We need a cooler with its own fan for the processor in our 2U rack server, about 30,000 a year. The processor is an SP3 type that gives off 180 W all day. Air reaches the cooler at up to 35 °C and flows front to rear. Keep the processor's lid under 75 °C, and don't heat the air by more than 20 K, because there are drives and cards behind it.

The chassis leaves 66 mm above the lid and 80 mm between the memory modules. You have 135 mm along the airflow. Keep it under 500 g, since it hangs on the board. The lid is 58.5 mm across the airflow and 75.4 along it. The socket has four threaded posts, M3.5 x 0.6, with their tops about 1.5 mm below the lid. The rows are 108 mm apart, centred on the lid. Looking with the airflow, the inlet row stands 24 mm left and 31 mm right of the centreline, and the rear row 32 mm each side. I took those off our board layout, so check them against the socket drawing. The socket wants 250 to 400 N in all. The board has a four-pin fan header, 12 V and 1 A at most, with speed control. Any plastic has to be flame class V-0.

A technician must be able to swap the cooler with a cross-head driver and have no loose screws to drop into a server. The fan will wear out first, so it has to be replaceable without scrapping the rest. We have machining, presswork, moulding, die casting, plating, painting, brazing and reflow in house or close by, and regular suppliers for extrusions, forgings, turned parts, springs, motors, electronics and thermal parts.

The designer's answer:

## What 180 W asks of the air and the lid

- Air takes up about 1.15 kJ/m³K. At a 15 K rise, 180 W needs 180 / (1,150 x 15) = 10.4 l/s; at the 20 K limit, 7.8 l/s.
- A lid at 75 °C in 35 °C air allows 40 / 180 = 0.22 K/W from lid to inlet air.
- The mounting must give 250 to 400 N however hard the technician turns the driver.

## Filling 66 x 80 mm

| Choice | Taken | Alternative | Why it loses |
|---|---|---|---|
| Fan position | upright at the inlet end | lying on the fins | 66 - 5.5 base - 25 fan leaves 35.5 mm for fins and inlet gap; upright, the fins are 59 high |
| Heat to the fin tops | four heat pipes | fins on a plain base | a 59 mm fin, 0.4 thick, works at about 40% |
| Base metal | aluminium | copper | a 79 x 119 x 4 plate weighs 337 g instead of 102 g |
| Fin metal | aluminium | copper | 36 sheets of 60 x 59 x 0.4 weigh 457 g instead of 138 g |
| Fin making | separate sheets, hooked together | extruded with the base | gaps 1.35 wide and 58 deep are far too slender to extrude |
| Clamping | spring screws with a stop | plain screws | their load follows the driver's torque |

The 40% takes about 75 W/m²K in a 1.35 mm gap. With pipes at heights of 36 and 49 mm, the longest heat path up or down a fin is about 23 mm, and the same sum gives almost 80%.

A 60 mm fan is the largest common size that fits. On a 5.5 mm base and 0.1 mm of grease it would reach 65.6, only 0.4 under the limit, so it stands in a recess 0.5 deep. Fan and bracket then end 65 over the contact face.

## Pipes that turn within the width

Four 6 mm pipes lie in the underside at 13 mm pitch and touch the lid directly. Each groove leaves a 1.7 mm web above it. The pipes turn up through a notch in the base's side and come back through the fins. The bend radius is 12 mm, two diameters. At 18 mm the straight upper leg would start 6 mm further in and cost at least three fins.

The bends push the fin pack off centre. The fan can't follow it fully, because the bracket's left foot already ends 0.5 mm from the base's edge. Three of the 35 channels therefore stand outside the fan's duct. The other 32 have 32 x 1.35 x 58.2 = 25 cm² open, so 10.4 l/s passes at about 4.1 m/s.

I estimate that the pipes carry about 160 W together. The rest must enter the fins through their feet, so these are soldered to the base.

## Fins that make their own duct

There are 36 fins at 1.75 mm pitch. Flanges at top and bottom close each channel, and T-shaped tongues hook each fin to the next. Of these, 21 run on between the rear screws, up to 10 mm longer than the other 15. The fan's outlet face stands 11.5 mm before the fins, which lets the air spread behind the hub.

## A clamp load that ignores torque

Each spring has 1.3 mm wire, 8 mm outside diameter and three active coils, which gives 27.7 N/mm. It is fitted 0.8 mm short of its free length. The screw's collar lands on the post after another 2 mm, so each gives 2.8 x 27.7 = 78 N, 310 N in all. Wire stress is 8 x 78 x 6.7 x 1.30 / (π x 1.3³), about 790 MPa.

The screw's 3 mm neck floats in a 4 mm keyhole slot. Its 5 mm collar can't pass the slot, and the spring draws it into a pocket 0.6 deep, so it can't slide to the 6 mm eye by itself.

## The fan

The motor is bought; its fan is rated 46 CFM (22 l/s) free, 187 Pa blocked, 12 V and 7.2 W. We mould frame and impeller. The 60 x 60 x 25 body and 50 mm hole square are standard, so a complete stock fan also fits. I haven't costed one against the other.

## Materials and processes at 30,000 a year

| Piece | Material and process | What it asks of the shape |
|---|---|---|
| Base | 6063-T6, extruded across its width, sawn, milled, tapped, nickel plated | pad and grooves in one constant section |
| Fins | 1050-H14, 0.4 mm, progressive die, nickel plated for soldering | one thickness, short collars, flanges on straight edges |
| Bracket | 5052-H32, 1 mm, progressive die | bend radius of 1 mm, corner reliefs |
| Fan frame | PBT-GF30 V0, moulded with four side slides | draft in bore and pockets |
| Impeller | PBT-GF30 V0, moulded over the rotor cup | blades that don't overlap along the axis |
| Label | PET film, die cut | plain disc |
| Washers | DC01 steel, pierced and blanked, nickel plated | rim wider than the sheet is thick |
| Springs | 304 wire, coiled, ends ground, preset | never closed solid |

Bought: heat pipes (copper, sintered wick), stator, rotor cup, magnet, shaft clip, shoulder screws, M2 and M3 screws, plug and grease.

## Order of assembly

1. Slide the pipes into pasted grooves from the bend side and press them level with the pad. This comes before the fins, which the force would crush.
2. Hook the fins into a pack, slide it over the pipe tips, and reflow tin-bismuth solder at 170 °C.
3. Skim pad and pipes together.
4. Screw on the bracket.
5. Press the stator into the frame, lay in the lead, then fit the balanced wheel and its clip.
6. Screw the fan to the bracket.
7. Fit the four spring screws through their keyholes, then print the grease.

## Check against the brief

| Target | Verdict |
|---|---|
| 66 mm above the lid | met: 65.1 with grease |
| 80 mm wide, 135 mm long | met: 79 and 119, apart from the lead to the header, which leaves the 80 mm; tell us the header's place, so that we can lay it clear of the modules |
| Under 500 g | met: 450 g |
| Lid under 75 °C | to be tested: I expect 0.15 to 0.30 K/W, which straddles the 0.22 needed; above that, pipes or fan must be stronger |
| Air rise under 20 K | to be tested: it needs 7.8 l/s through the fins, 8.1 with the fan's own heat, against 22 l/s free |
| 250 to 400 N | 310 N by calculation, if the posts' height is right; the limits allow 2.3 to 3.6 mm of deflection against 2.8, so post, screw and spring tolerances are still to be added up |
| Post pattern | to be checked against the socket drawing; the screws float only 0.5 mm each way |
| Header, 1 A | met: 0.6 A running, speed set by PWM; starting current to be confirmed by the motor's supplier |
| Plastics V-0 | met by the moulding grade; the label film and bought plastics are to be confirmed |
| Cross-head driver, no loose screws | met for swapping the cooler; the fan's own screws do come loose, so change the fan outside the server |
| Replaceable fan | met, with the catch below |
| 30,000 a year | processes suit it; not costed |

Weak spots:

- **Base at the front groove.** Its thinnest line lies 1 mm ahead of the fins, which stiffen the rest. With even lid pressure the moment there is about 5.2 N·m. The 1.7 mm web, 54.8 wide, would see about 196 MPa alone, above the 170 MPa minimum yield of 6063-T6. The soldered pipe must share it, but how much isn't shown. The base has to grow 0.5 mm thicker, which brings the web to about 117 MPa and the height to 65.6; flatness under load still needs a test.
- **Heat pipes.** They have no reserve at 180 W; the solder under the fins matters. The supplier has to confirm 40 W each, bent and pressed, or offer a stronger wick.
- **Fan access.** One spring screw stands before a lower fan screw. Either it comes out of its keyhole first, or the fan comes off with its bracket by the two foot screws.
- **Foot thread.** One M2 thread has only 1 mm of metal to the pipe notch. Moving the foot holes 0.5 mm toward the inlet would make it 1.5 mm and still leave 1.3 mm of foot beside the hole.

design.py (build123d, millimetres) builds the pieces and their assembly, and ends with product, the parts list, where each made piece names the folder of its shop programs. Its other words: bodies: what moves as one, the first standing still; joins: how the copies of a body hold; joints: a tree, each at 0 in the pose drawn; stops: copies that meet at the end of a range; springs: their two ends; cables: drawn only; order: each copy with the way it comes from, and how far; show: about six seconds of the product at work; set: formed after fitting; prop: only held or worked on; hosted: borne by the machine named in part_of; part_of: the larger machine; yearly: how many are made in a year; spec: the ratings, loads, sizes and flows of such a product; tools: tool points with their payload.

FILE: design.py
"""2U active CPU heat sink for socket SP3: direct-touch heat pipes, zipper fins and a 60 mm fan."""
from math import cos, hypot, radians, sin, tan

from build123d import *


# Base. Heights count from its top face.
BASE_W, BASE_L, BASE_T = 79, 119, 4
PAD_L, PAD_T = 94, 5.5
GROOVE_W, GROOVE_Z, GROOVE_PITCH, GROOVE_MID = 6.4, -4.9, 13, 8
GROOVE_Y = [GROOVE_MID + (n - 1.5) * GROOVE_PITCH for n in range(4)]
NOTCH_X, NOTCH_FRONT, NOTCH_REAR, NOTCH_R = 27.5, -15, 33.5, 3.5  # front end and corners
RECESS_L, RECESS_T, RECESS_R = 26, 0.5, 3  # the fan stands in it, 65 over the contact face
POST_Y = 54  # SP3 socket posts: x, y, way of the keyhole. The uneven pattern, which keys the cooler, is to be checked against the socket's drawing.
POSTS = [(-24, -POST_Y, -1), (31, -POST_Y, -1), (-32, POST_Y, 1), (32, POST_Y, -1)]
KEY_L, KEY_W, KEY_D = 8.5, 4, 6
SEAT_D, SEAT_T = 6, 0.6  # a pocket under the slot's end, into which the spring draws the screw's collar

# Heat pipes, bent at two diameters
PIPE_D, PIPE_R, SOLDER = 6, 12, 0.05
PIPE_TOPS = [(-1, 49), (11.5, 36), (30, 49), (41.5, 36)]  # y and height of the upper legs
PIPE_TIP, PIPE_TOE, PIPE_END_R = -BASE_W / 2, -38, 1.8
PIPE_BACK = (BASE_W - PIPE_D) / 2
BEND_X = PIPE_BACK - PIPE_R
RUN_OUT_X, RUN_OUT_Z = BEND_X - 6, -3.2  # the pressed leg swells back to round before its bend

# Fins, counted from the bend side
FIN_T, FIN_PITCH, FIN_X, FIN_H = 0.4, 1.75, 25.8, 59
FIN_FRONT, FIN_REAR = -10.5, 49.5
FINS, LONG_FINS = 36, range(4, 25)
TAIL_FOOT, TAIL_END, TAIL_TOP = 58, BASE_L / 2, 54.5
TAIL_STEP, TAIL_SHOULDER = 17, 50
FIN_BEND, FIN_LOW, FIN_HIGH = 2 * FIN_T, 3 * FIN_T, FIN_H - 3 * FIN_T
SHORT_EDGE = [(FIN_REAR, FIN_LOW), (FIN_REAR, FIN_HIGH)]  # rear edges, between the flanges
LONG_EDGE = [(TAIL_FOOT, FIN_LOW), (TAIL_FOOT, TAIL_STEP - 1), (TAIL_END, TAIL_STEP + 1), (TAIL_END, TAIL_SHOULDER), (TAIL_TOP, FIN_HIGH)]
LOCK_Y, LOCK_W, LOCK_NECK, LOCK_HEAD, LOCK_PLAY = [-7, 45.5], 3, 1.6, 0.5, 0.03  # each T-shaped tongue hooks behind the next fin's bend
FIN_HOLE, FIN_COLLAR = 6.2, 0.9
PASTE_W, PASTE_TO = 1.8, 5.5  # a slot through each collar, in which the solder paste lies on the pipe

# Fan 60 x 25, holes on a square of 50. Depths count from its outlet face.
FAN_W, FAN_T, FAN_CORNER, FAN_HOLES, FAN_HOLE_D = 60, 25, 4, 50, 4.3
FAN_X, FAN_Y, FAN_Z = -1.5, -22, FAN_W / 2 - RECESS_T
FLANGE_T, PANEL_W, COLUMN_R, WALL = 4, 24, 4, 1.5
BORE_R, FLARE_R, FLARE_T, FLAT_W = 28.6, 31.7, 8, 58
DRAFT, BORE_DRAFT, SHUT_OFF = 1, 0.6, 3
HOOK = [(31, 15), (28.4, 15.4), (25, 20.5), (26.7, 21), (28, 22), (28, 18.2), (31, 17.8)]  # the rear flange has the same hook
PIN_MARK, PIN_MARK_D, MARK_T = (20.5, 27.5), 2.8, 0.2
ARROWS = [(7, 0), (10.5, -2), (10.5, -0.7), (15.5, -0.7), (15.5, -2), (14.5, -2), (16.3, -4.5), (18, -2), (17, -2), (17, 0.7), (10.5, 0.7), (10.5, 2)]
STRUT_ANGLE, STRUT_OFF, STRUT_FROM, STRUT_TO, STRUT_W, STRUT_T = 20, 9, 6.3, 28, 2.4, 3.4
LEAD_STRUT_TO, LEAD_STRUT_W, LEAD_W, LEAD_T, LEAD_SLOT, LEAD_TO = 28.5, 5, 2.4, 2.2, 2.8, 32
GRIP_AT, GRIP_W = [24, 27], 1.3  # ribs in the lead's channel squeeze its wires
MOTOR_SEAT_D, MOTOR_SEAT_T, BOSS_D, BOSS_T, WELL_D, ROOT_R = 31, 2, 19, STRUT_T, 16, 0.6
TUBE_D, TUBE_TOP, TUBE_GRIP, SLEEVE_TOP = 10, 20, 0.06, 8  # the motor's knurled bearing tube is pressed into the frame's sleeve
SHAFT_D, SHAFT_END, END_PLAY, CLIP_GROOVE, CLIP_D, CLIP_T = 3, 0.3, 0.1, 2.3, 6, 0.6  # DIN 6799
CUP_D, CUP_Z, CUP_T, CUP_LIP, PEG_D, PEG_PCD = 28, 8, 1, 0.5, 3, 14  # the hub flows under the cup's rim and into three holes in its roof
BOARD_D, BOARD_Z, BOARD_T, STATOR_D, STATOR_TOP, AIR_GAP, GLUE = 27, 4, 0.8, 22, 19, 0.5, 0.05
PUTTY_D, PUTTY_T, PUTTY_PCD, PUTTY_POCKETS = 3, 0.6, 21, 12  # pockets for balancing putty, under the label
HUB_R, HUB_Z, HUB_TOP, HUB_EDGE = 16.2, 5.5, 24, 2
BLADES, TIP_R, BLADE_ANGLE = 7, 28, -40
# Blade sections: radius, then trailing edge, middle and leading edge as (across, depth, thickness along the axis)
BLADE = [(13, [(-7.6, 2.5, 5), (-4.2, 13.5, 3.2), (-0.2, 20.3, 1.6)]), (29, [(-9.8, 3, 2.2), (4, 17, 1.7), (18, 23.8, 1)])]
LABEL_D, LABEL_T = 27.5, 0.1

# Bracket. Its tabs bear on the fins, so that the fan can't rock on the feet.
SHEET = 1
BRACKET_W, BRACKET_H, BRACKET_D, BRACKET_LOW = FAN_W, FAN_Z + FAN_W / 2, 11.3, 0.5
LIP_W, TAB_W, TAB_H, TAB_Y, RELIEF = 57.4, 6.5, 5.5, FIN_FRONT - FAN_Y, 1.2
FOOT_L, FOOT_W, FOOT_HOLE_X, FOOT_HOLE_Y = 7.5, 5.5, 34.5, 5
WINDOW_D, WINDOW_W = 58, 52
COLLAR_H = 1.1  # drawn and tapped for the fan's screws
BEND = 2 * SHEET
FOOT_SCREWS = [(FAN_X + side * FOOT_HOLE_X, FAN_Y + FOOT_HOLE_Y) for side in (-1, 1)]
FAN_THREAD, FAN_SCREW_L = 3, 28  # length
SMALL_THREAD, SMALL_PITCH, SMALL_SCREW_L, SMALL_HOLE = 2, 0.4, 5, 2.4  # screws of the feet, length

# Spring screws, M3.5 for the SP3 socket
WASHER_D, WASHER_BORE, WASHER_T = 8, 5.3, 1
SPRING_D, SPRING_WIRE, SPRING_L = 8, 1.3, 12.5
SPRING_FREE, SPRING_COILS, STROKE = 13.3, 3, 2
HEAD_D, HEAD_H, SHANK_D, POST_THREAD, POST_THREAD_L = 7.5, 5, 5, 3.5, 3
NECK_D, SHOULDER_T = 3, 1.6  # the neck floats 0.5 each way in the keyhole's slot; under it a collar passes the eye and lands on the post
NECK_TOP = STROKE + 0.3  # over the base at rest, so that a tight screw stays sprung while the others are out of their posts
HEAD_Z = WASHER_T + SPRING_L
SHANK_L = HEAD_Z + BASE_T - SEAT_T + SHOULDER_T
TRAVEL = NECK_TOP + (KEY_W - NECK_D) / 2  # until the neck's cone meets the slot's edge

# SP3 processor, grease and four-pin fan plug
CPU_W, CPU_L, CPU_T = 58.5, 75.4, 6
GREASE_W, GREASE_L, GREASE_T = 52, 70, 0.1
PLUG_W, PLUG_L, PLUG_T, PLUG_PITCH, PLUG_AT = 10.5, 12.7, 4.8, 2.54, (48, 50, 0)
WIRE_D, LEAD_DROP = 0.8, [(33, -33, 56), (36, -31, 38), (42, -25, 13), (47, -8, 1.5)]  # the lead's length and way
TOP = CPU_T + GREASE_T + PAD_T

SLOPE, BORE_SLOPE = tan(radians(DRAFT)), tan(radians(BORE_DRAFT))
UP = (Align.CENTER, Align.CENTER, Align.MIN)
DOWN = (Align.CENTER, Align.CENTER, Align.MAX)


def make_base():
    with BuildPart() as base:
        with BuildSketch(Plane.YZ):
            Rectangle(BASE_L, BASE_T, align=(Align.CENTER, Align.MAX))
            Rectangle(PAD_L, PAD_T, align=(Align.CENTER, Align.MAX))
            with Locations([(y, GROOVE_Z - PAD_T / 2) for y in GROOVE_Y]):
                SlotCenterToCenter(PAD_T, GROOVE_W, rotation=90, mode=Mode.SUBTRACT)
        extrude(amount=BASE_W / 2, both=True)
        with BuildSketch():
            with Locations((NOTCH_X, NOTCH_FRONT)):  # the pipes rise through this notch
                RectangleRounded(BASE_W / 2, NOTCH_REAR - NOTCH_FRONT, NOTCH_R, align=Align.MIN)
            with Locations([(RUN_OUT_X - GROOVE_W / 2, y) for y in GROOVE_Y]):  # room for the pipes to swell
                SlotOverall(BASE_W / 2, GROOVE_W, align=(Align.MIN, Align.CENTER))
            for x, y, way in POSTS:
                with Locations((x + way * KEY_L / 2, y)):
                    SlotCenterToCenter(KEY_L, KEY_W)
                with Locations((x + way * KEY_L, y)):
                    Circle(KEY_D / 2)
            with Locations(FOOT_SCREWS):
                Circle(SMALL_THREAD / 2)
        extrude(amount=-PAD_T, mode=Mode.SUBTRACT)
        with Locations([(x, y, -BASE_T) for x, y, _ in POSTS]):
            Cylinder(SEAT_D / 2, SEAT_T, align=UP, mode=Mode.SUBTRACT)
        with BuildSketch(), Locations((FAN_X, FAN_Y - FAN_T / 2)):
            RectangleRounded(FAN_W, RECESS_L, RECESS_R)
        extrude(amount=-RECESS_T, mode=Mode.SUBTRACT)
    return base.part


def folded(thickness, *points):
    """Section of a sheet along its middle line, bent at an inside radius of one thickness."""
    with BuildSketch() as section:
        with BuildLine():
            FilletPolyline(*points, radius=1.5 * thickness)
        trace(line_width=thickness)
    return section.sketch


def make_fin(rear_edge):
    mid, back = FIN_T / 2, (Align.MAX, Align.CENTER, Align.CENTER)
    with BuildPart() as fin:
        with BuildSketch(Plane.YZ):
            Polygon((FIN_FRONT, FIN_LOW), *rear_edge, (FIN_FRONT, FIN_HIGH), align=None)
        extrude(amount=-FIN_T)
        for (end, root), level in ((rear_edge[0], mid), (rear_edge[-1], FIN_H - mid)):  # flanges
            with BuildSketch(Plane.XZ.offset(-end)):
                add(folded(FIN_T, (-mid, root), (-mid, level), (-FIN_PITCH, level)))
            extrude(amount=end - FIN_FRONT)
            with Locations([(0, y, level) for y in LOCK_Y]):
                Box(FIN_BEND, LOCK_NECK, 2 * FIN_BEND - FIN_T, align=back, mode=Mode.SUBTRACT)  # window
                with Locations((-FIN_BEND, 0)):
                    Box(LOCK_HEAD, LOCK_W, FIN_T, align=back, mode=Mode.SUBTRACT)
                with Locations((-FIN_PITCH, 0)):  # tongue
                    Box(FIN_BEND + LOCK_PLAY, LOCK_NECK - 2 * LOCK_PLAY, FIN_T, align=back)
                with Locations((-FIN_PITCH - FIN_BEND - LOCK_PLAY, 0)):
                    Box(LOCK_HEAD - 2 * LOCK_PLAY, LOCK_W - 2 * LOCK_PLAY, FIN_T, align=back)
        with BuildSketch(Plane.YZ), Locations(PIPE_TOPS):
            Circle((FIN_HOLE + FIN_T) / 2)
        extrude(amount=-FIN_T - FIN_COLLAR)
        with BuildSketch(Plane.YZ), Locations(PIPE_TOPS):
            Circle(FIN_HOLE / 2)
            with Locations((0, PASTE_TO / 2)):
                SlotCenterToCenter(PASTE_TO, PASTE_W, rotation=90)
        extrude(amount=-FIN_PITCH, mode=Mode.SUBTRACT)
    return fin.part


def make_short_fin():
    return make_fin(SHORT_EDGE)


def make_long_fin():
    return make_fin(LONG_EDGE)


def make_heat_pipe(n):
    """A leaning U. Its lower leg is pressed into the groove, which folds the wall flat at the pad's level; the flat runs out toward the bend."""
    lean, rise = PIPE_TOPS[n][0] - GROOVE_Y[n], PIPE_TOPS[n][1] - RUN_OUT_Z
    span, pressed = hypot(lean, rise), GROOVE_W / 2 - SOLDER
    with BuildPart() as pipe:
        with BuildLine(Plane((0, 0, RUN_OUT_Z), x_dir=(1, 0, 0), z_dir=(0, -rise, lean))):
            CenterArc((BEND_X, PIPE_R), PIPE_R, -90, 90)
            FilletPolyline((PIPE_BACK, PIPE_R), (PIPE_BACK, span), (PIPE_TIP, span), radius=PIPE_R)
        with BuildSketch(Plane.YZ.offset(BEND_X)) as round_end, Locations((0, RUN_OUT_Z)):
            Circle(PIPE_D / 2)
        sweep()
        with BuildSketch(Plane.YZ.offset(RUN_OUT_X)) as leg, Locations((0, GROOVE_Z)):
            Circle(pressed)
        extrude(amount=PIPE_TOE - RUN_OUT_X)
        loft([leg.sketch, round_end.sketch])
        fillet([end.edge() for end in pipe.faces().filter_by(GeomType.PLANE)], PIPE_END_R)
        split(bisect_by=Plane.XY.offset(-PAD_T))
    return pipe.part


def make_bracket():
    mid = SHEET / 2
    side, lip, slit = BRACKET_W / 2 - mid, BRACKET_H - mid, TAB_Y - BEND - RELIEF / 2
    with BuildPart() as bracket:
        with BuildSketch(Plane.XY.offset(BEND)):  # one half: face and side flange
            add(folded(SHEET, (0, mid), (side, mid), (side, BRACKET_D)))
        extrude(amount=BRACKET_H - 2 * BEND)
        with Locations((side - mid, BEND, BRACKET_H - BEND)):
            Box(SHEET, BRACKET_D - BEND, BEND, align=Align.MIN)
        with BuildSketch(Plane.XZ.offset(-BEND)):  # foot
            add(folded(SHEET, (side, 2 * BEND), (side, mid), (BRACKET_W / 2 + FOOT_L, mid)))
        extrude(amount=-FOOT_W)
        with Locations((FOOT_HOLE_X, FOOT_HOLE_Y)):
            Cylinder(SMALL_HOLE / 2, SHEET, align=UP, mode=Mode.SUBTRACT)
        with BuildSketch(Plane.YZ):  # top lip
            add(folded(SHEET, (mid, BRACKET_LOW), (mid, lip), (slit, lip)))
        extrude(amount=BRACKET_W / 2 - BEND)
        with Locations((0, BEND, lip - mid)):
            Box(LIP_W / 2, slit - BEND, SHEET, align=Align.MIN)
            Box(LIP_W / 2 - TAB_W - RELIEF, BRACKET_D - BEND, SHEET, align=Align.MIN)
        with BuildSketch(Plane.YZ.offset(LIP_W / 2)):  # tab in front of the fins
            add(folded(SHEET, (slit, lip), (TAB_Y - mid, lip), (TAB_Y - mid, BRACKET_H - TAB_H)))
        extrude(amount=-TAB_W)
        mirror(about=Plane.YZ)
        face = Plane.XZ.shift_origin((0, 0, FAN_Z))
        with BuildSketch(face), GridLocations(FAN_HOLES, FAN_HOLES, 2, 2):
            Circle((FAN_THREAD + SHEET) / 2)
        extrude(amount=-SHEET - COLLAR_H)
        with BuildSketch(face):
            Circle(WINDOW_D / 2)
            Rectangle(WINDOW_W, WINDOW_W, mode=Mode.INTERSECT)
            with GridLocations(FAN_HOLES, FAN_HOLES, 2, 2):
                Circle(FAN_THREAD / 2)
        extrude(amount=-SHEET - COLLAR_H, mode=Mode.SUBTRACT)
    return bracket.part


def polar(r, angle):
    return Vector(r * cos(radians(angle)), r * sin(radians(angle)))


def fan_bore():
    """The air passage: a drafted throat, and an inlet cone that is cut to a square."""
    with BuildPart() as bore:
        with BuildSketch(Plane.XZ):
            throat = FAN_T - FLARE_T
            Polygon((0, 0), (BORE_R, 0), (BORE_R + throat * BORE_SLOPE, throat), (FLARE_R, FAN_T), (0, FAN_T), align=None)
        revolve(axis=Axis.Z)
        with BuildSketch(Plane.XY.offset(FAN_T)):
            Rectangle(FLAT_W, FLAT_W)
        extrude(amount=-FAN_T, taper=BORE_DRAFT, mode=Mode.INTERSECT)
    return bore.part


def lead_hooks():
    """The notches in both flanges that hold the lead."""
    with BuildPart() as hooks:
        with BuildSketch():
            Polygon(*HOOK[::-1], align=None)
        extrude(amount=FLANGE_T, taper=DRAFT)
        mirror(about=Plane.XY.offset(FAN_T / 2))
    return hooks.part


def lead_channel():
    """The lead's way: sideways into a slot that is open at the motor seat's rim, then along the back of the wide strut to the rear hook."""
    with BuildPart() as channel, Locations(Rot(Z=STRUT_ANGLE) * Pos(STRUT_OFF, STRUT_OFF)):
        Box(LEAD_TO - STRUT_OFF, LEAD_W, LEAD_T, align=(Align.MIN, Align.CENTER, Align.MIN))
        Cylinder(LEAD_SLOT / 2, STRUT_T, align=UP)
        Box(LEAD_SLOT, LEAD_STRUT_W, STRUT_T, align=(Align.CENTER, Align.MIN, Align.MIN))
        with Locations([(along - STRUT_OFF, side * (GRIP_W + LEAD_W) / 2) for along in GRIP_AT for side in (-1, 1)]):
            Cylinder(LEAD_W / 2, LEAD_T, align=UP, mode=Mode.SUBTRACT)
    return channel.part


def motor_seat():
    """A disc with a sleeve for the bearing tube, and a well behind it for the shaft's clip."""
    sleeve = TUBE_D / 2 + WALL
    with BuildPart() as seat:
        Cone(MOTOR_SEAT_D / 2, MOTOR_SEAT_D / 2 - MOTOR_SEAT_T * SLOPE, MOTOR_SEAT_T, align=UP)
        Cone(BOSS_D / 2, BOSS_D / 2 - BOSS_T * SLOPE, BOSS_T, align=UP)
        Cone(sleeve + SLEEVE_TOP * SLOPE, sleeve, SLEEVE_TOP, align=UP)
        fillet([step.inner_wires()[0].edge() for step in seat.faces().filter_by(Plane.XY).sort_by(Axis.Z)[1:3]], ROOT_R)
        Cylinder(WELL_D / 2, MOTOR_SEAT_T, align=UP, mode=Mode.SUBTRACT)
        Cylinder((TUBE_D - TUBE_GRIP) / 2, SLEEVE_TOP, align=UP, mode=Mode.SUBTRACT)
    return seat.part


def make_fan_frame():
    half, barrel = FAN_W / 2, BORE_R + WALL
    column = Vector(FAN_HOLES / 2, FAN_HOLES / 2)
    with BuildPart() as frame:
        with BuildSketch(Plane.XZ):  # barrel between two flanges
            spool = [(0, 0), (1.5 * half, 0), (1.5 * half, FLANGE_T - half * SLOPE / 2), (FLARE_R, FLANGE_T), (barrel, FLARE_T)]
            Polygon(*spool, *[(r, FAN_T - z) for r, z in spool[::-1]], align=None)
        revolve(axis=Axis.Z)
        with BuildSketch(), PolarLocations(0, 4):  # side panels and screw columns
            with Locations((half, 0)):
                Trapezoid(PANEL_W + 2 * FLANGE_T * SLOPE, FLANGE_T, 90 - DRAFT, rotation=-90, align=(Align.CENTER, Align.MAX))
            with Locations(column):
                Circle(COLUMN_R)
                Polygon((0, 0), polar(COLUMN_R, 180 - DRAFT), polar(COLUMN_R / cos(radians(45 + DRAFT)), 225), polar(COLUMN_R, 270 + DRAFT), align=None)
        extrude(amount=FAN_T)
        with BuildSketch():
            RectangleRounded(FAN_W, FAN_W, FAN_CORNER)
        extrude(amount=FAN_T, mode=Mode.INTERSECT)
        with GridLocations(FAN_HOLES, FAN_HOLES, 2, 2):
            Cone(FAN_HOLE_D / 2, FAN_HOLE_D / 2 + FAN_T * BORE_SLOPE, FAN_T, align=UP, mode=Mode.SUBTRACT)
        add([fan_bore(), lead_hooks()], mode=Mode.SUBTRACT)
        add(motor_seat())
        with BuildSketch():
            for n, (end, width) in enumerate([(LEAD_STRUT_TO, LEAD_STRUT_W)] + 3 * [(STRUT_TO, STRUT_W)]):
                with Locations(Rot(Z=STRUT_ANGLE + 90 * n) * Pos(STRUT_FROM, STRUT_OFF)):
                    Rectangle(end - STRUT_FROM, width, align=(Align.MIN, Align.CENTER))
        extrude(amount=STRUT_T, taper=DRAFT)
        add(lead_channel(), mode=Mode.SUBTRACT)
        with BuildSketch(Plane.XY.offset(FAN_T)):  # ejector marks
            x, y = PIN_MARK
            with GridLocations(2 * x, 2 * y, 2, 2):
                Circle(PIN_MARK_D / 2)
            with Locations((-y, x), (-y, -x), (y, -x)):
                Circle(PIN_MARK_D / 2)
        extrude(amount=-MARK_T, mode=Mode.SUBTRACT)
        with BuildSketch(Plane.ZY.offset(half)):  # arrows for flow and rotation
            Polygon(*ARROWS, align=None)
        extrude(amount=-MARK_T, mode=Mode.SUBTRACT)
    return frame.part


def blade_ramp():
    """What lies behind the middle of a blade, as seen from the inlet."""
    with BuildPart() as ramp:
        for radius, points in BLADE:
            with BuildSketch(Plane.YZ.offset(radius)):
                with BuildLine():
                    middle = ThreePointArc([(v, z) for v, z, _ in points])
                    tail, nose = middle @ 0, middle @ 1 + (0.3, 0)
                    Polyline(middle @ 1, nose, (nose.X + nose.Y * tan(radians(SHUT_OFF)), 0), (tail.X, 0), tail)
                make_face()
        loft(ruled=True)
    return ramp.part


def putty_pockets():
    with BuildPart() as pockets, Locations((0, 0, HUB_TOP)), PolarLocations(PUTTY_PCD / 2, PUTTY_POCKETS):
        Cylinder(PUTTY_D / 2, PUTTY_T, align=DOWN)
    return pockets.part


def make_impeller():
    """Moulded over the rotor's cup, which the mould holds by its shaft."""
    height = HUB_TOP - HUB_Z
    with BuildPart() as blade:
        for radius, points in BLADE:
            with BuildSketch(Plane.YZ.offset(radius)):
                with BuildLine():
                    front, back = (ThreePointArc([(v, z + side * t / 2) for v, z, t in points]) for side in (1, -1))
                    Line(front @ 0, back @ 0)
                    Line(front @ 1, back @ 1)
                make_face()
        loft(ruled=True)
    with BuildPart() as pad:  # behind each blade the hub is drafted the other way
        Cone(HUB_R, HUB_R + HUB_TOP * SLOPE, HUB_TOP, align=UP)
        add(blade_ramp(), mode=Mode.INTERSECT)
    with BuildPart() as impeller:
        Cone(HUB_R, HUB_R - HUB_TOP * SLOPE, HUB_TOP, align=UP)
        fillet(impeller.edges().sort_by(Axis.Z)[-1], HUB_EDGE)
        with PolarLocations(0, BLADES, BLADE_ANGLE):
            add(blade.part)
            add(pad.part)
        with Locations((0, 0, HUB_Z)):
            Cylinder(TIP_R, height, align=UP, mode=Mode.INTERSECT)
        Cylinder(CUP_D / 2 - CUP_LIP, HUB_TOP - WALL - CUP_T, align=UP, mode=Mode.SUBTRACT)
        add(make_motor_rotor(), mode=Mode.SUBTRACT)
        add(putty_pockets(), mode=Mode.SUBTRACT)
    return impeller.part


def make_label():
    with BuildPart() as label:
        Cylinder(LABEL_D / 2, LABEL_T, align=UP)
    return label.part


def make_motor_stator():
    """Wound stator and driver board on a brass tube, which holds both ball bearings and their preload spring"""
    tube, body, board, bore = TUBE_D / 2, STATOR_D / 2, BOARD_Z + BOARD_T, SHAFT_D / 2 + 0.02
    skirt = tube + WALL + 1
    with BuildPart() as stator:
        with BuildSketch(Plane.XZ):
            Polygon((bore, MOTOR_SEAT_T), (tube, MOTOR_SEAT_T), (tube, SLEEVE_TOP), (skirt, SLEEVE_TOP), (skirt, BOARD_Z), (BOARD_D / 2, BOARD_Z),
                    (BOARD_D / 2, board), (body, board), (body, STATOR_TOP), (tube, STATOR_TOP), (tube, TUBE_TOP), (bore, TUBE_TOP), align=None)
        revolve(axis=Axis.Z)
    return stator.part

def make_motor_rotor():
    """Drawn steel cup on its shaft, which has a groove for the clip"""
    roof = HUB_TOP - WALL
    with BuildPart() as rotor:
        with Locations((0, 0, roof)):
            Cylinder(CUP_D / 2, roof - CUP_Z, align=DOWN)
        fillet(rotor.edges().sort_by(Axis.Z)[-1], CUP_T)
        Cylinder(CUP_D / 2 - CUP_T, roof - CUP_T, align=UP, mode=Mode.SUBTRACT)
        with Locations((0, 0, roof)):
            Cylinder(SHAFT_D / 2 + CUP_T, roof - TUBE_TOP - END_PLAY, align=DOWN)
            Cylinder(SHAFT_D / 2, roof - SHAFT_END, align=DOWN)
            with PolarLocations(PEG_PCD / 2, 3):
                Cylinder(PEG_D / 2, CUP_T, align=DOWN, mode=Mode.SUBTRACT)
        with Locations((0, 0, MOTOR_SEAT_T - CLIP_T - 0.05)):
            add(make_ring(CLIP_D, CLIP_GROOVE, CLIP_T + 0.05), mode=Mode.SUBTRACT)
    return rotor.part


def make_magnet():
    return make_ring(CUP_D - 2 * CUP_T - GLUE, STATOR_D + 2 * AIR_GAP, HUB_TOP - WALL - CUP_T - CUP_Z)


def cross_recess(width, top):
    with BuildPart() as recess:
        with Locations((0, 0, top)):
            Cone(width / 6, width / 2, width / 2, align=DOWN)
        with BuildSketch(Plane.XY.offset(top)), PolarLocations(0, 2, angular_range=180):
            Rectangle(width, width / 4)
        extrude(amount=-width, mode=Mode.INTERSECT)
    return recess.part


def make_pan_screw(d, length, head_d, head_h, flange_d=0):
    with BuildPart() as screw:
        Cylinder(head_d / 2, head_h, align=UP)
        fillet(screw.edges().sort_by(Axis.Z)[-1], head_h / 2)
        if flange_d:
            Cylinder(flange_d / 2, 0.6, align=UP)
        Cylinder(d / 2, length, align=DOWN)
        add(cross_recess(0.6 * head_d, head_h), mode=Mode.SUBTRACT)
    return screw.part


def make_shoulder_screw():
    with BuildPart() as screw:
        Cylinder(HEAD_D / 2, HEAD_H, align=UP)
        fillet(screw.edges().sort_by(Axis.Z)[-1], 0.4 * HEAD_H)
        fillet(screw.edges().sort_by(Axis.Z)[0], 0.3)
        Cylinder(SHANK_D / 2, SHANK_L, align=DOWN)
        Cylinder(POST_THREAD / 2, SHANK_L + POST_THREAD_L, align=DOWN)
        chamfer(screw.edges().sort_by(Axis.Z)[0], 0.4)
        with BuildSketch(Plane.XZ):  # the neck, whose cone centres the washer
            neck, shank, top, collar = NECK_D / 2, SHANK_D / 2, NECK_TOP - HEAD_Z, SHOULDER_T - SHANK_L
            Polygon((neck, collar), (shank, collar), (shank, top + shank - neck), (neck, top), align=None)
        revolve(axis=Axis.Z, mode=Mode.SUBTRACT)
        add(cross_recess(SHANK_D, HEAD_H), mode=Mode.SUBTRACT)
    return screw.part


def make_ring(outer, bore, height):
    with BuildPart() as ring:
        Cylinder(outer / 2, height, align=UP)
        Hole(bore / 2)
    return ring.part


def make_washer():
    return make_ring(WASHER_D, WASHER_BORE, WASHER_T)


def make_spring():
    """The room that the coil takes up"""
    return make_ring(SPRING_D, SPRING_D - 2 * SPRING_WIRE, SPRING_L)


def make_clip():
    with BuildPart() as clip:
        add(make_ring(CLIP_D, CLIP_GROOVE, CLIP_T))
        Box(CLIP_D, 0.85 * CLIP_GROOVE, CLIP_T, align=(Align.MIN, Align.CENTER, Align.MIN), mode=Mode.SUBTRACT)
    return clip.part


def make_slab(width, length, height):
    with BuildPart() as slab:
        Box(width, length, height, align=UP)
    return slab.part


def make_plug():
    with BuildPart() as plug:
        Box(PLUG_W, PLUG_L, PLUG_T, align=UP)
        with Locations([(n * PLUG_PITCH, 0, PLUG_T) for n in (1.85, -1)]):  # key ribs, beside pins 1 and 3 of the four-pin fan header
            Box(0.8, PLUG_L, 1, align=UP)
        with BuildSketch(Plane.XZ.offset(-PLUG_L / 2)), Locations((0, PLUG_T / 2)), GridLocations(PLUG_PITCH, 0, 4, 1):
            Rectangle(1, 1)
        extrude(amount=PLUG_L / 2, mode=Mode.SUBTRACT)
    return plug.part


ON_BASE = Pos(0, 0, TOP)
ON_FAN = ON_BASE * Pos(FAN_X, FAN_Y, FAN_Z) * Rot(X=90)
IN_STACK = [ON_BASE * Pos(FIN_X - n * FIN_PITCH, 0) for n in range(FINS)]
FAN_CORNERS = GridLocations(FAN_HOLES, FAN_HOLES, 2, 2).locations
ON_POSTS = [ON_BASE * Pos(x, y) for x, y, _ in POSTS]

if __name__ == "__main__":
    short_fin, long_fin = make_short_fin(), make_long_fin()
    fan_screw = make_pan_screw(FAN_THREAD, FAN_SCREW_L, 5.3, 2.4, flange_d=6.8)
    small_screw = make_pan_screw(SMALL_THREAD, SMALL_SCREW_L, 4, 1.6)
    washer, spring, shoulder_screw = make_washer(), make_spring(), make_shoulder_screw()
    assembly = Compound(children=[
        ON_BASE * make_base(),  # Base-1
        *[place * short_fin for n, place in enumerate(IN_STACK) if n not in LONG_FINS],  # Short fin
        *[IN_STACK[n] * long_fin for n in LONG_FINS],  # Long fin
        ON_BASE * Pos(0, GROOVE_Y[0]) * make_heat_pipe(0),  # Heat pipe A-1
        ON_BASE * Pos(0, GROOVE_Y[1]) * make_heat_pipe(1),  # Heat pipe B-1
        ON_BASE * Pos(0, GROOVE_Y[2]) * make_heat_pipe(2),  # Heat pipe C-1
        ON_BASE * Pos(0, GROOVE_Y[3]) * make_heat_pipe(3),  # Heat pipe D-1
        ON_BASE * Pos(FAN_X, FAN_Y) * make_bracket(),  # Bracket-1
        *[ON_BASE * Pos(x, y, SHEET) * small_screw for x, y in FOOT_SCREWS],  # Bracket screw
        ON_FAN * make_fan_frame(),  # Fan frame-1
        ON_FAN * make_motor_stator(),  # Fan motor stator-1
        ON_FAN * make_motor_rotor(),  # Fan motor rotor-1
        ON_FAN * Pos(0, 0, CUP_Z) * make_magnet(),  # Magnet-1
        ON_FAN * Pos(0, 0, MOTOR_SEAT_T - CLIP_T) * make_clip(),  # Clip-1
        ON_FAN * make_impeller(),  # Impeller-1
        ON_FAN * Pos(0, 0, HUB_TOP) * make_label(),  # Label-1
        *[ON_FAN * Pos(0, 0, FAN_T) * place * fan_screw for place in FAN_CORNERS],  # Fan screw
        *[place * washer for place in ON_POSTS],  # Washer
        *[place * Pos(0, 0, WASHER_T) * spring for place in ON_POSTS],  # Spring
        *[place * Pos(0, 0, HEAD_Z) * shoulder_screw for place in ON_POSTS],  # Shoulder screw
        Pos(0, 0, CPU_T) * make_slab(GREASE_W, GREASE_L, GREASE_T),  # Grease-1
        Location() * make_slab(CPU_W, CPU_L, CPU_T),  # Processor-1
        Pos(PLUG_AT) * make_plug(),  # Plug-1
    ])


def lead(n, colour):
    """One of the fan's four wires: from the driver board along the strut, through the rear hook and down to the plug."""
    lay = Vector([(1, 1, 1), (1, -1, -1), (-1, 1, -1), (-1, -1, 1)][n]) * WIRE_D / 2
    strut = ON_FAN * Rot(Z=STRUT_ANGLE) * Pos(0, STRUT_OFF)
    run = [(STRUT_OFF, BOARD_Z), (STRUT_OFF, LEAD_T), (STRUT_OFF + LEAD_T, LEAD_T / 2), (LEAD_TO - WIRE_D, LEAD_T / 2),
           (LEAD_TO, LEAD_T), (LEAD_TO, FLARE_T)]
    points = [(strut * Pos(along, 0, depth)).position + lay for along, depth in run] + [Vector(point) + lay for point in LEAD_DROP]
    points.append(Vector(PLUG_AT) + ((1.5 - n) * PLUG_PITCH, -PLUG_L / 2, PLUG_T / 2))
    ways = [points[1] - points[0], *(after - before for before, after in zip(points, points[2:])), Vector(0, 1, 0)]
    return {"d": WIRE_D, "finish": colour + " plastic", "through": [["sink", tuple(point), tuple(way.normalized())] for point, way in zip(points, ways)]}


def with_spring_screw(sink, n):
    """A nest holds the screw with its spring and washer. The keyhole's eye goes over the collar; the sink presses the washer against the spring
    and slides until the collar snaps into its pocket."""
    return {"group": f"sink with screw {n}", "steps": [
        sink,
        {"put": [f"Shoulder screw-{n}"]},
        *[{"put": [f"{piece}-{n}"], "from": [0, 0, -1], "travel": 25} for piece in ("Spring", "Washer")],
        {"put": ["@" + sink["group"]], "path": [[0, 0, SEAT_T], [-POSTS[n - 1][2] * KEY_L, 0, 0], [0, 0, -70]], "aside": {f"Washer-{n}": [0, 0, SEAT_T]}},
    ]}


STACK = [f"Short fin-{n + 1}" for n in range(FINS - len(LONG_FINS))]
STACK[LONG_FINS.start:LONG_FINS.start] = [f"Long fin-{n + 1}" for n in range(len(LONG_FINS))]
PIPES = [f"Heat pipe {letter}-1" for letter in "ABCD"]
SCREWS = [(n, x, y) for n, (x, y, _) in enumerate(POSTS, 1)]
SINK = {"group": "sink", "steps": [
    {"put": ["Base-1"]},
    {"put": PIPES, "from": [1, 0, 0], "travel": 85},  # then coined into the grooves, over an anvil on the base's bare top face
    {"group": "pack", "steps": [{"put": [STACK[-1]]}, *[{"put": [fin], "from": [1, 0, 0], "travel": 5} for fin in STACK[-2::-1]]]},
    {"put": ["@pack"], "from": [-1, 0, 0], "travel": 70},  # over the pipes' tips; then pasted through the slots, reflowed and skimmed
    {"put": ["Bracket-1"], "from": [0, -1, 0], "travel": 55},
    {"put": ["Bracket screw-1", "Bracket screw-2"], "from": [0, 0, 1], "travel": 70},
    {"group": "fan", "steps": [
        {"put": ["Fan frame-1"]},
        {"put": ["Fan motor stator-1"], "from": [0, -1, 0], "travel": 30},  # its plug passes between the struts
        {"group": "wheel", "steps": [  # balanced to G6.3 with putty in the pockets and inside the hub's rim, before the label goes on
            {"put": ["Fan motor rotor-1"]},
            {"put": ["Impeller-1"], "from": [0, -1, 0], "travel": 25},
            {"put": ["Magnet-1"], "from": [0, 1, 0], "travel": 25},
            {"put": ["Label-1"], "from": [0, -1, 0], "travel": 5},
        ]},
        {"put": ["@wheel"], "from": [0, -1, 0], "travel": 30},
        {"put": ["Clip-1"], "path": [[-4.5, 0, 0], [0, 10, 0]]},
    ]},
    {"put": ["@fan"], "from": [0, 0, 1], "travel": 65},
    {"put": [f"Fan screw-{n}" for n in range(1, 5)], "from": [0, -1, 0], "travel": 45},
]}
for number, _, _ in SCREWS:
    SINK = with_spring_screw(SINK, number)

product = {
    "name": "2U active CPU heat sink",
    "yearly": 30000,
    "part_of": "2U server",
    "pieces": {
        "Base": {"folder": "base", "material": "aluminium 6063-T6", "finish": "nickel"},
        "Short fin": {"folder": "short_fin", "material": "aluminium 1050-H14", "finish": "nickel", "set": True},
        "Long fin": {"folder": "long_fin", "material": "aluminium 1050-H14", "finish": "nickel", "set": True},
        **{pipe[:-2]: {"bought": f"heat pipe 6 x {length}, wall 0.5, sintered wick", "material": "copper", "finish": "copper", "grams": length / 10}
           for pipe, length in zip(PIPES, (195, 185, 195, 185))},
        "Bracket": {"folder": "bracket", "material": "aluminium 5052-H32", "finish": "aluminium"},
        "Bracket screw": {"bought": f"pan head screw M{SMALL_THREAD}x{SMALL_SCREW_L} to ISO 7045, locking patch", "material": "steel", "finish": "nickel",
                          "threads": [{"male": True, "d": SMALL_THREAD, "pitch": SMALL_PITCH, "from": [0, 0, 0], "to": [0, 0, -SMALL_SCREW_L]}]},
        "Fan frame": {"folder": "fan_frame", "material": "PBT-GF30 V0", "finish": "black plastic"},
        # Flow and pressure are the rating of the whole fan that this motor drives
        "Fan motor stator": {"bought": "fan motor for fan 60 x 25 12 V 7.2 W 46 CFM 187 Pa, 8000 rpm: stator and PWM driver on a knurled brass tube with two ball bearings",
                             "material": "steel", "finish": "blackened steel", "grams": 22},
        "Fan motor rotor": {"bought": f"rotor cup {CUP_D} with hardened, ground shaft {SHAFT_D}", "material": "steel", "finish": "zinc steel", "grams": 14},
        "Magnet": {"bought": "bonded ferrite ring magnet, four poles", "material": "ferrite", "finish": "black plastic", "grams": 6},
        "Clip": {"bought": f"DIN6799 {CLIP_GROOVE}"},
        "Impeller": {"folder": "impeller", "material": "PBT-GF30 V0", "finish": "black plastic"},
        "Label": {"folder": "label", "material": "PET", "finish": "#c4c6ca plastic"},
        "Fan screw": {"bought": f"washer-head screw M{FAN_THREAD}x{FAN_SCREW_L}, cross recess, locking patch", "material": "steel", "finish": "nickel",
                      "threads": [{"male": True, "d": FAN_THREAD, "pitch": 0.5, "from": [0, 0, 0], "to": [0, 0, -FAN_SCREW_L]}]},
        "Washer": {"folder": "washer", "material": "steel DC01", "finish": "nickel"},
        "Spring": {"folder": "spring", "material": "stainless steel 304", "finish": "stainless steel"},
        "Shoulder screw": {"bought": "captive shoulder screw M3.5 with neck and collar, class 10.9, cross recess", "material": "steel", "finish": "nickel", "hosted": True,
                           "threads": [{"male": True, "d": POST_THREAD, "pitch": 0.6, "from": [0, 0, -SHANK_L], "to": [0, 0, -SHANK_L - POST_THREAD_L]}]},
        "Grease": {"bought": "thermal grease, printed 0.1 mm thick, 6 W/mK", "material": "silicone", "finish": "grey plastic", "grams": 1},
        "Processor": {"bought": "SP3 processor 180 W", "material": "copper", "finish": "nickel", "grams": 110, "prop": True},
        "Plug": {"bought": "4-pin fan plug, 2.54 pitch", "material": "PA6", "finish": "black plastic", "grams": 1},
    },
    "bodies": {
        "sink": ["Base-1"],
        "rotor": ["Fan motor rotor-1", "Magnet-1", "Clip-1", "Impeller-1", "Label-1"],
        **{f"screw {n}": [f"Shoulder screw-{n}"] for n, _, _ in SCREWS},
    },
    "joins": [
        *[[fin, neighbour, "stake"] for fin, neighbour in zip(STACK, STACK[1:])],  # wiping a fin's flanges over hooks its tongues into its neighbour
        *[[fin, "Base-1", "solder"] for fin in STACK],  # tin-bismuth paste, reflowed at 170 C
        *[[pipe, other, "solder"] for pipe in PIPES for other in ["Base-1", *STACK]],
        ["Fan motor stator-1", "Fan frame-1", "press"],
        ["Impeller-1", "Fan motor rotor-1", "overmould"],
        ["Magnet-1", "Fan motor rotor-1", "glue"],
        ["Label-1", "Impeller-1", "glue"],
        ["Grease-1", "Base-1", "glue"],  # it only clings, to the pad and the pipes
        ["Grease-1", "Processor-1", "rests"],
    ],
    "joints": [
        {"name": "fan", "type": "hinge", "on": "sink", "moves": "rotor", "at": tuple(ON_FAN.position), "axis": [0, -1, 0]},
        *[{"name": f"screw {n}", "type": "slide", "on": "sink", "moves": f"screw {n}", "at": [x, y, TOP], "axis": [0, 0, -1], "range": [0, TRAVEL]}
          for n, x, y in SCREWS],
    ],
    "stops": [{"joint": f"screw {n}", "at": end, "between": [f"Shoulder screw-{n}", "Base-1"]} for n, _, _ in SCREWS for end in (0, TRAVEL)],
    "springs": [{"copy": f"Spring-{n}", "from": ["sink", [x, y, TOP + WASHER_T]], "to": [f"screw {n}", [x, y, TOP + HEAD_Z]]} for n, x, y in SCREWS],
    "cables": [lead(n, colour) for n, colour in enumerate(["black", "yellow", "green", "blue"])],  # ground, 12 V, tachometer, PWM
    "order": [
        {"put": ["Processor-1"]},
        {"group": "cooler", "steps": [SINK, {"put": ["@" + SINK["group"]]}, {"put": ["Grease-1"], "from": [0, 0, -1], "travel": 10}]},
        {"put": ["@cooler"], "from": [0, 0, 1], "travel": 20},
        {"put": ["Plug-1"], "from": [0, 0, 1], "travel": 80},  # it comes on the motor's lead, and is plugged into the board last
    ],
    "show": [
        {"move": {"screw 1": STROKE, "screw 4": STROKE}, "seconds": 0.8},
        {"move": {"screw 2": STROKE, "screw 3": STROKE}, "seconds": 0.8},
        {"move": {"fan": 1800}, "seconds": 4.4, "steady": True},
    ],
    "spec": {
        "size": [BASE_L, None, None], "grams": 450, "volts": 12, "watts": 7.2,
        "mates": [["Fan frame-1", "fan 60"], ["Bracket-1", "fan 60 seat"], ["Shoulder screw-1", "M3.5x0.6"]],
        "swap": {"pull": [0, 0, 1], "grip": STACK[-1], "tools": True, "undo": [f"Shoulder screw-{n}" for n, _, _ in SCREWS]},
        "air": {"in": [0, -1, 0], "watts": 180, "rise": 15, "inlet": 35},
    },
}
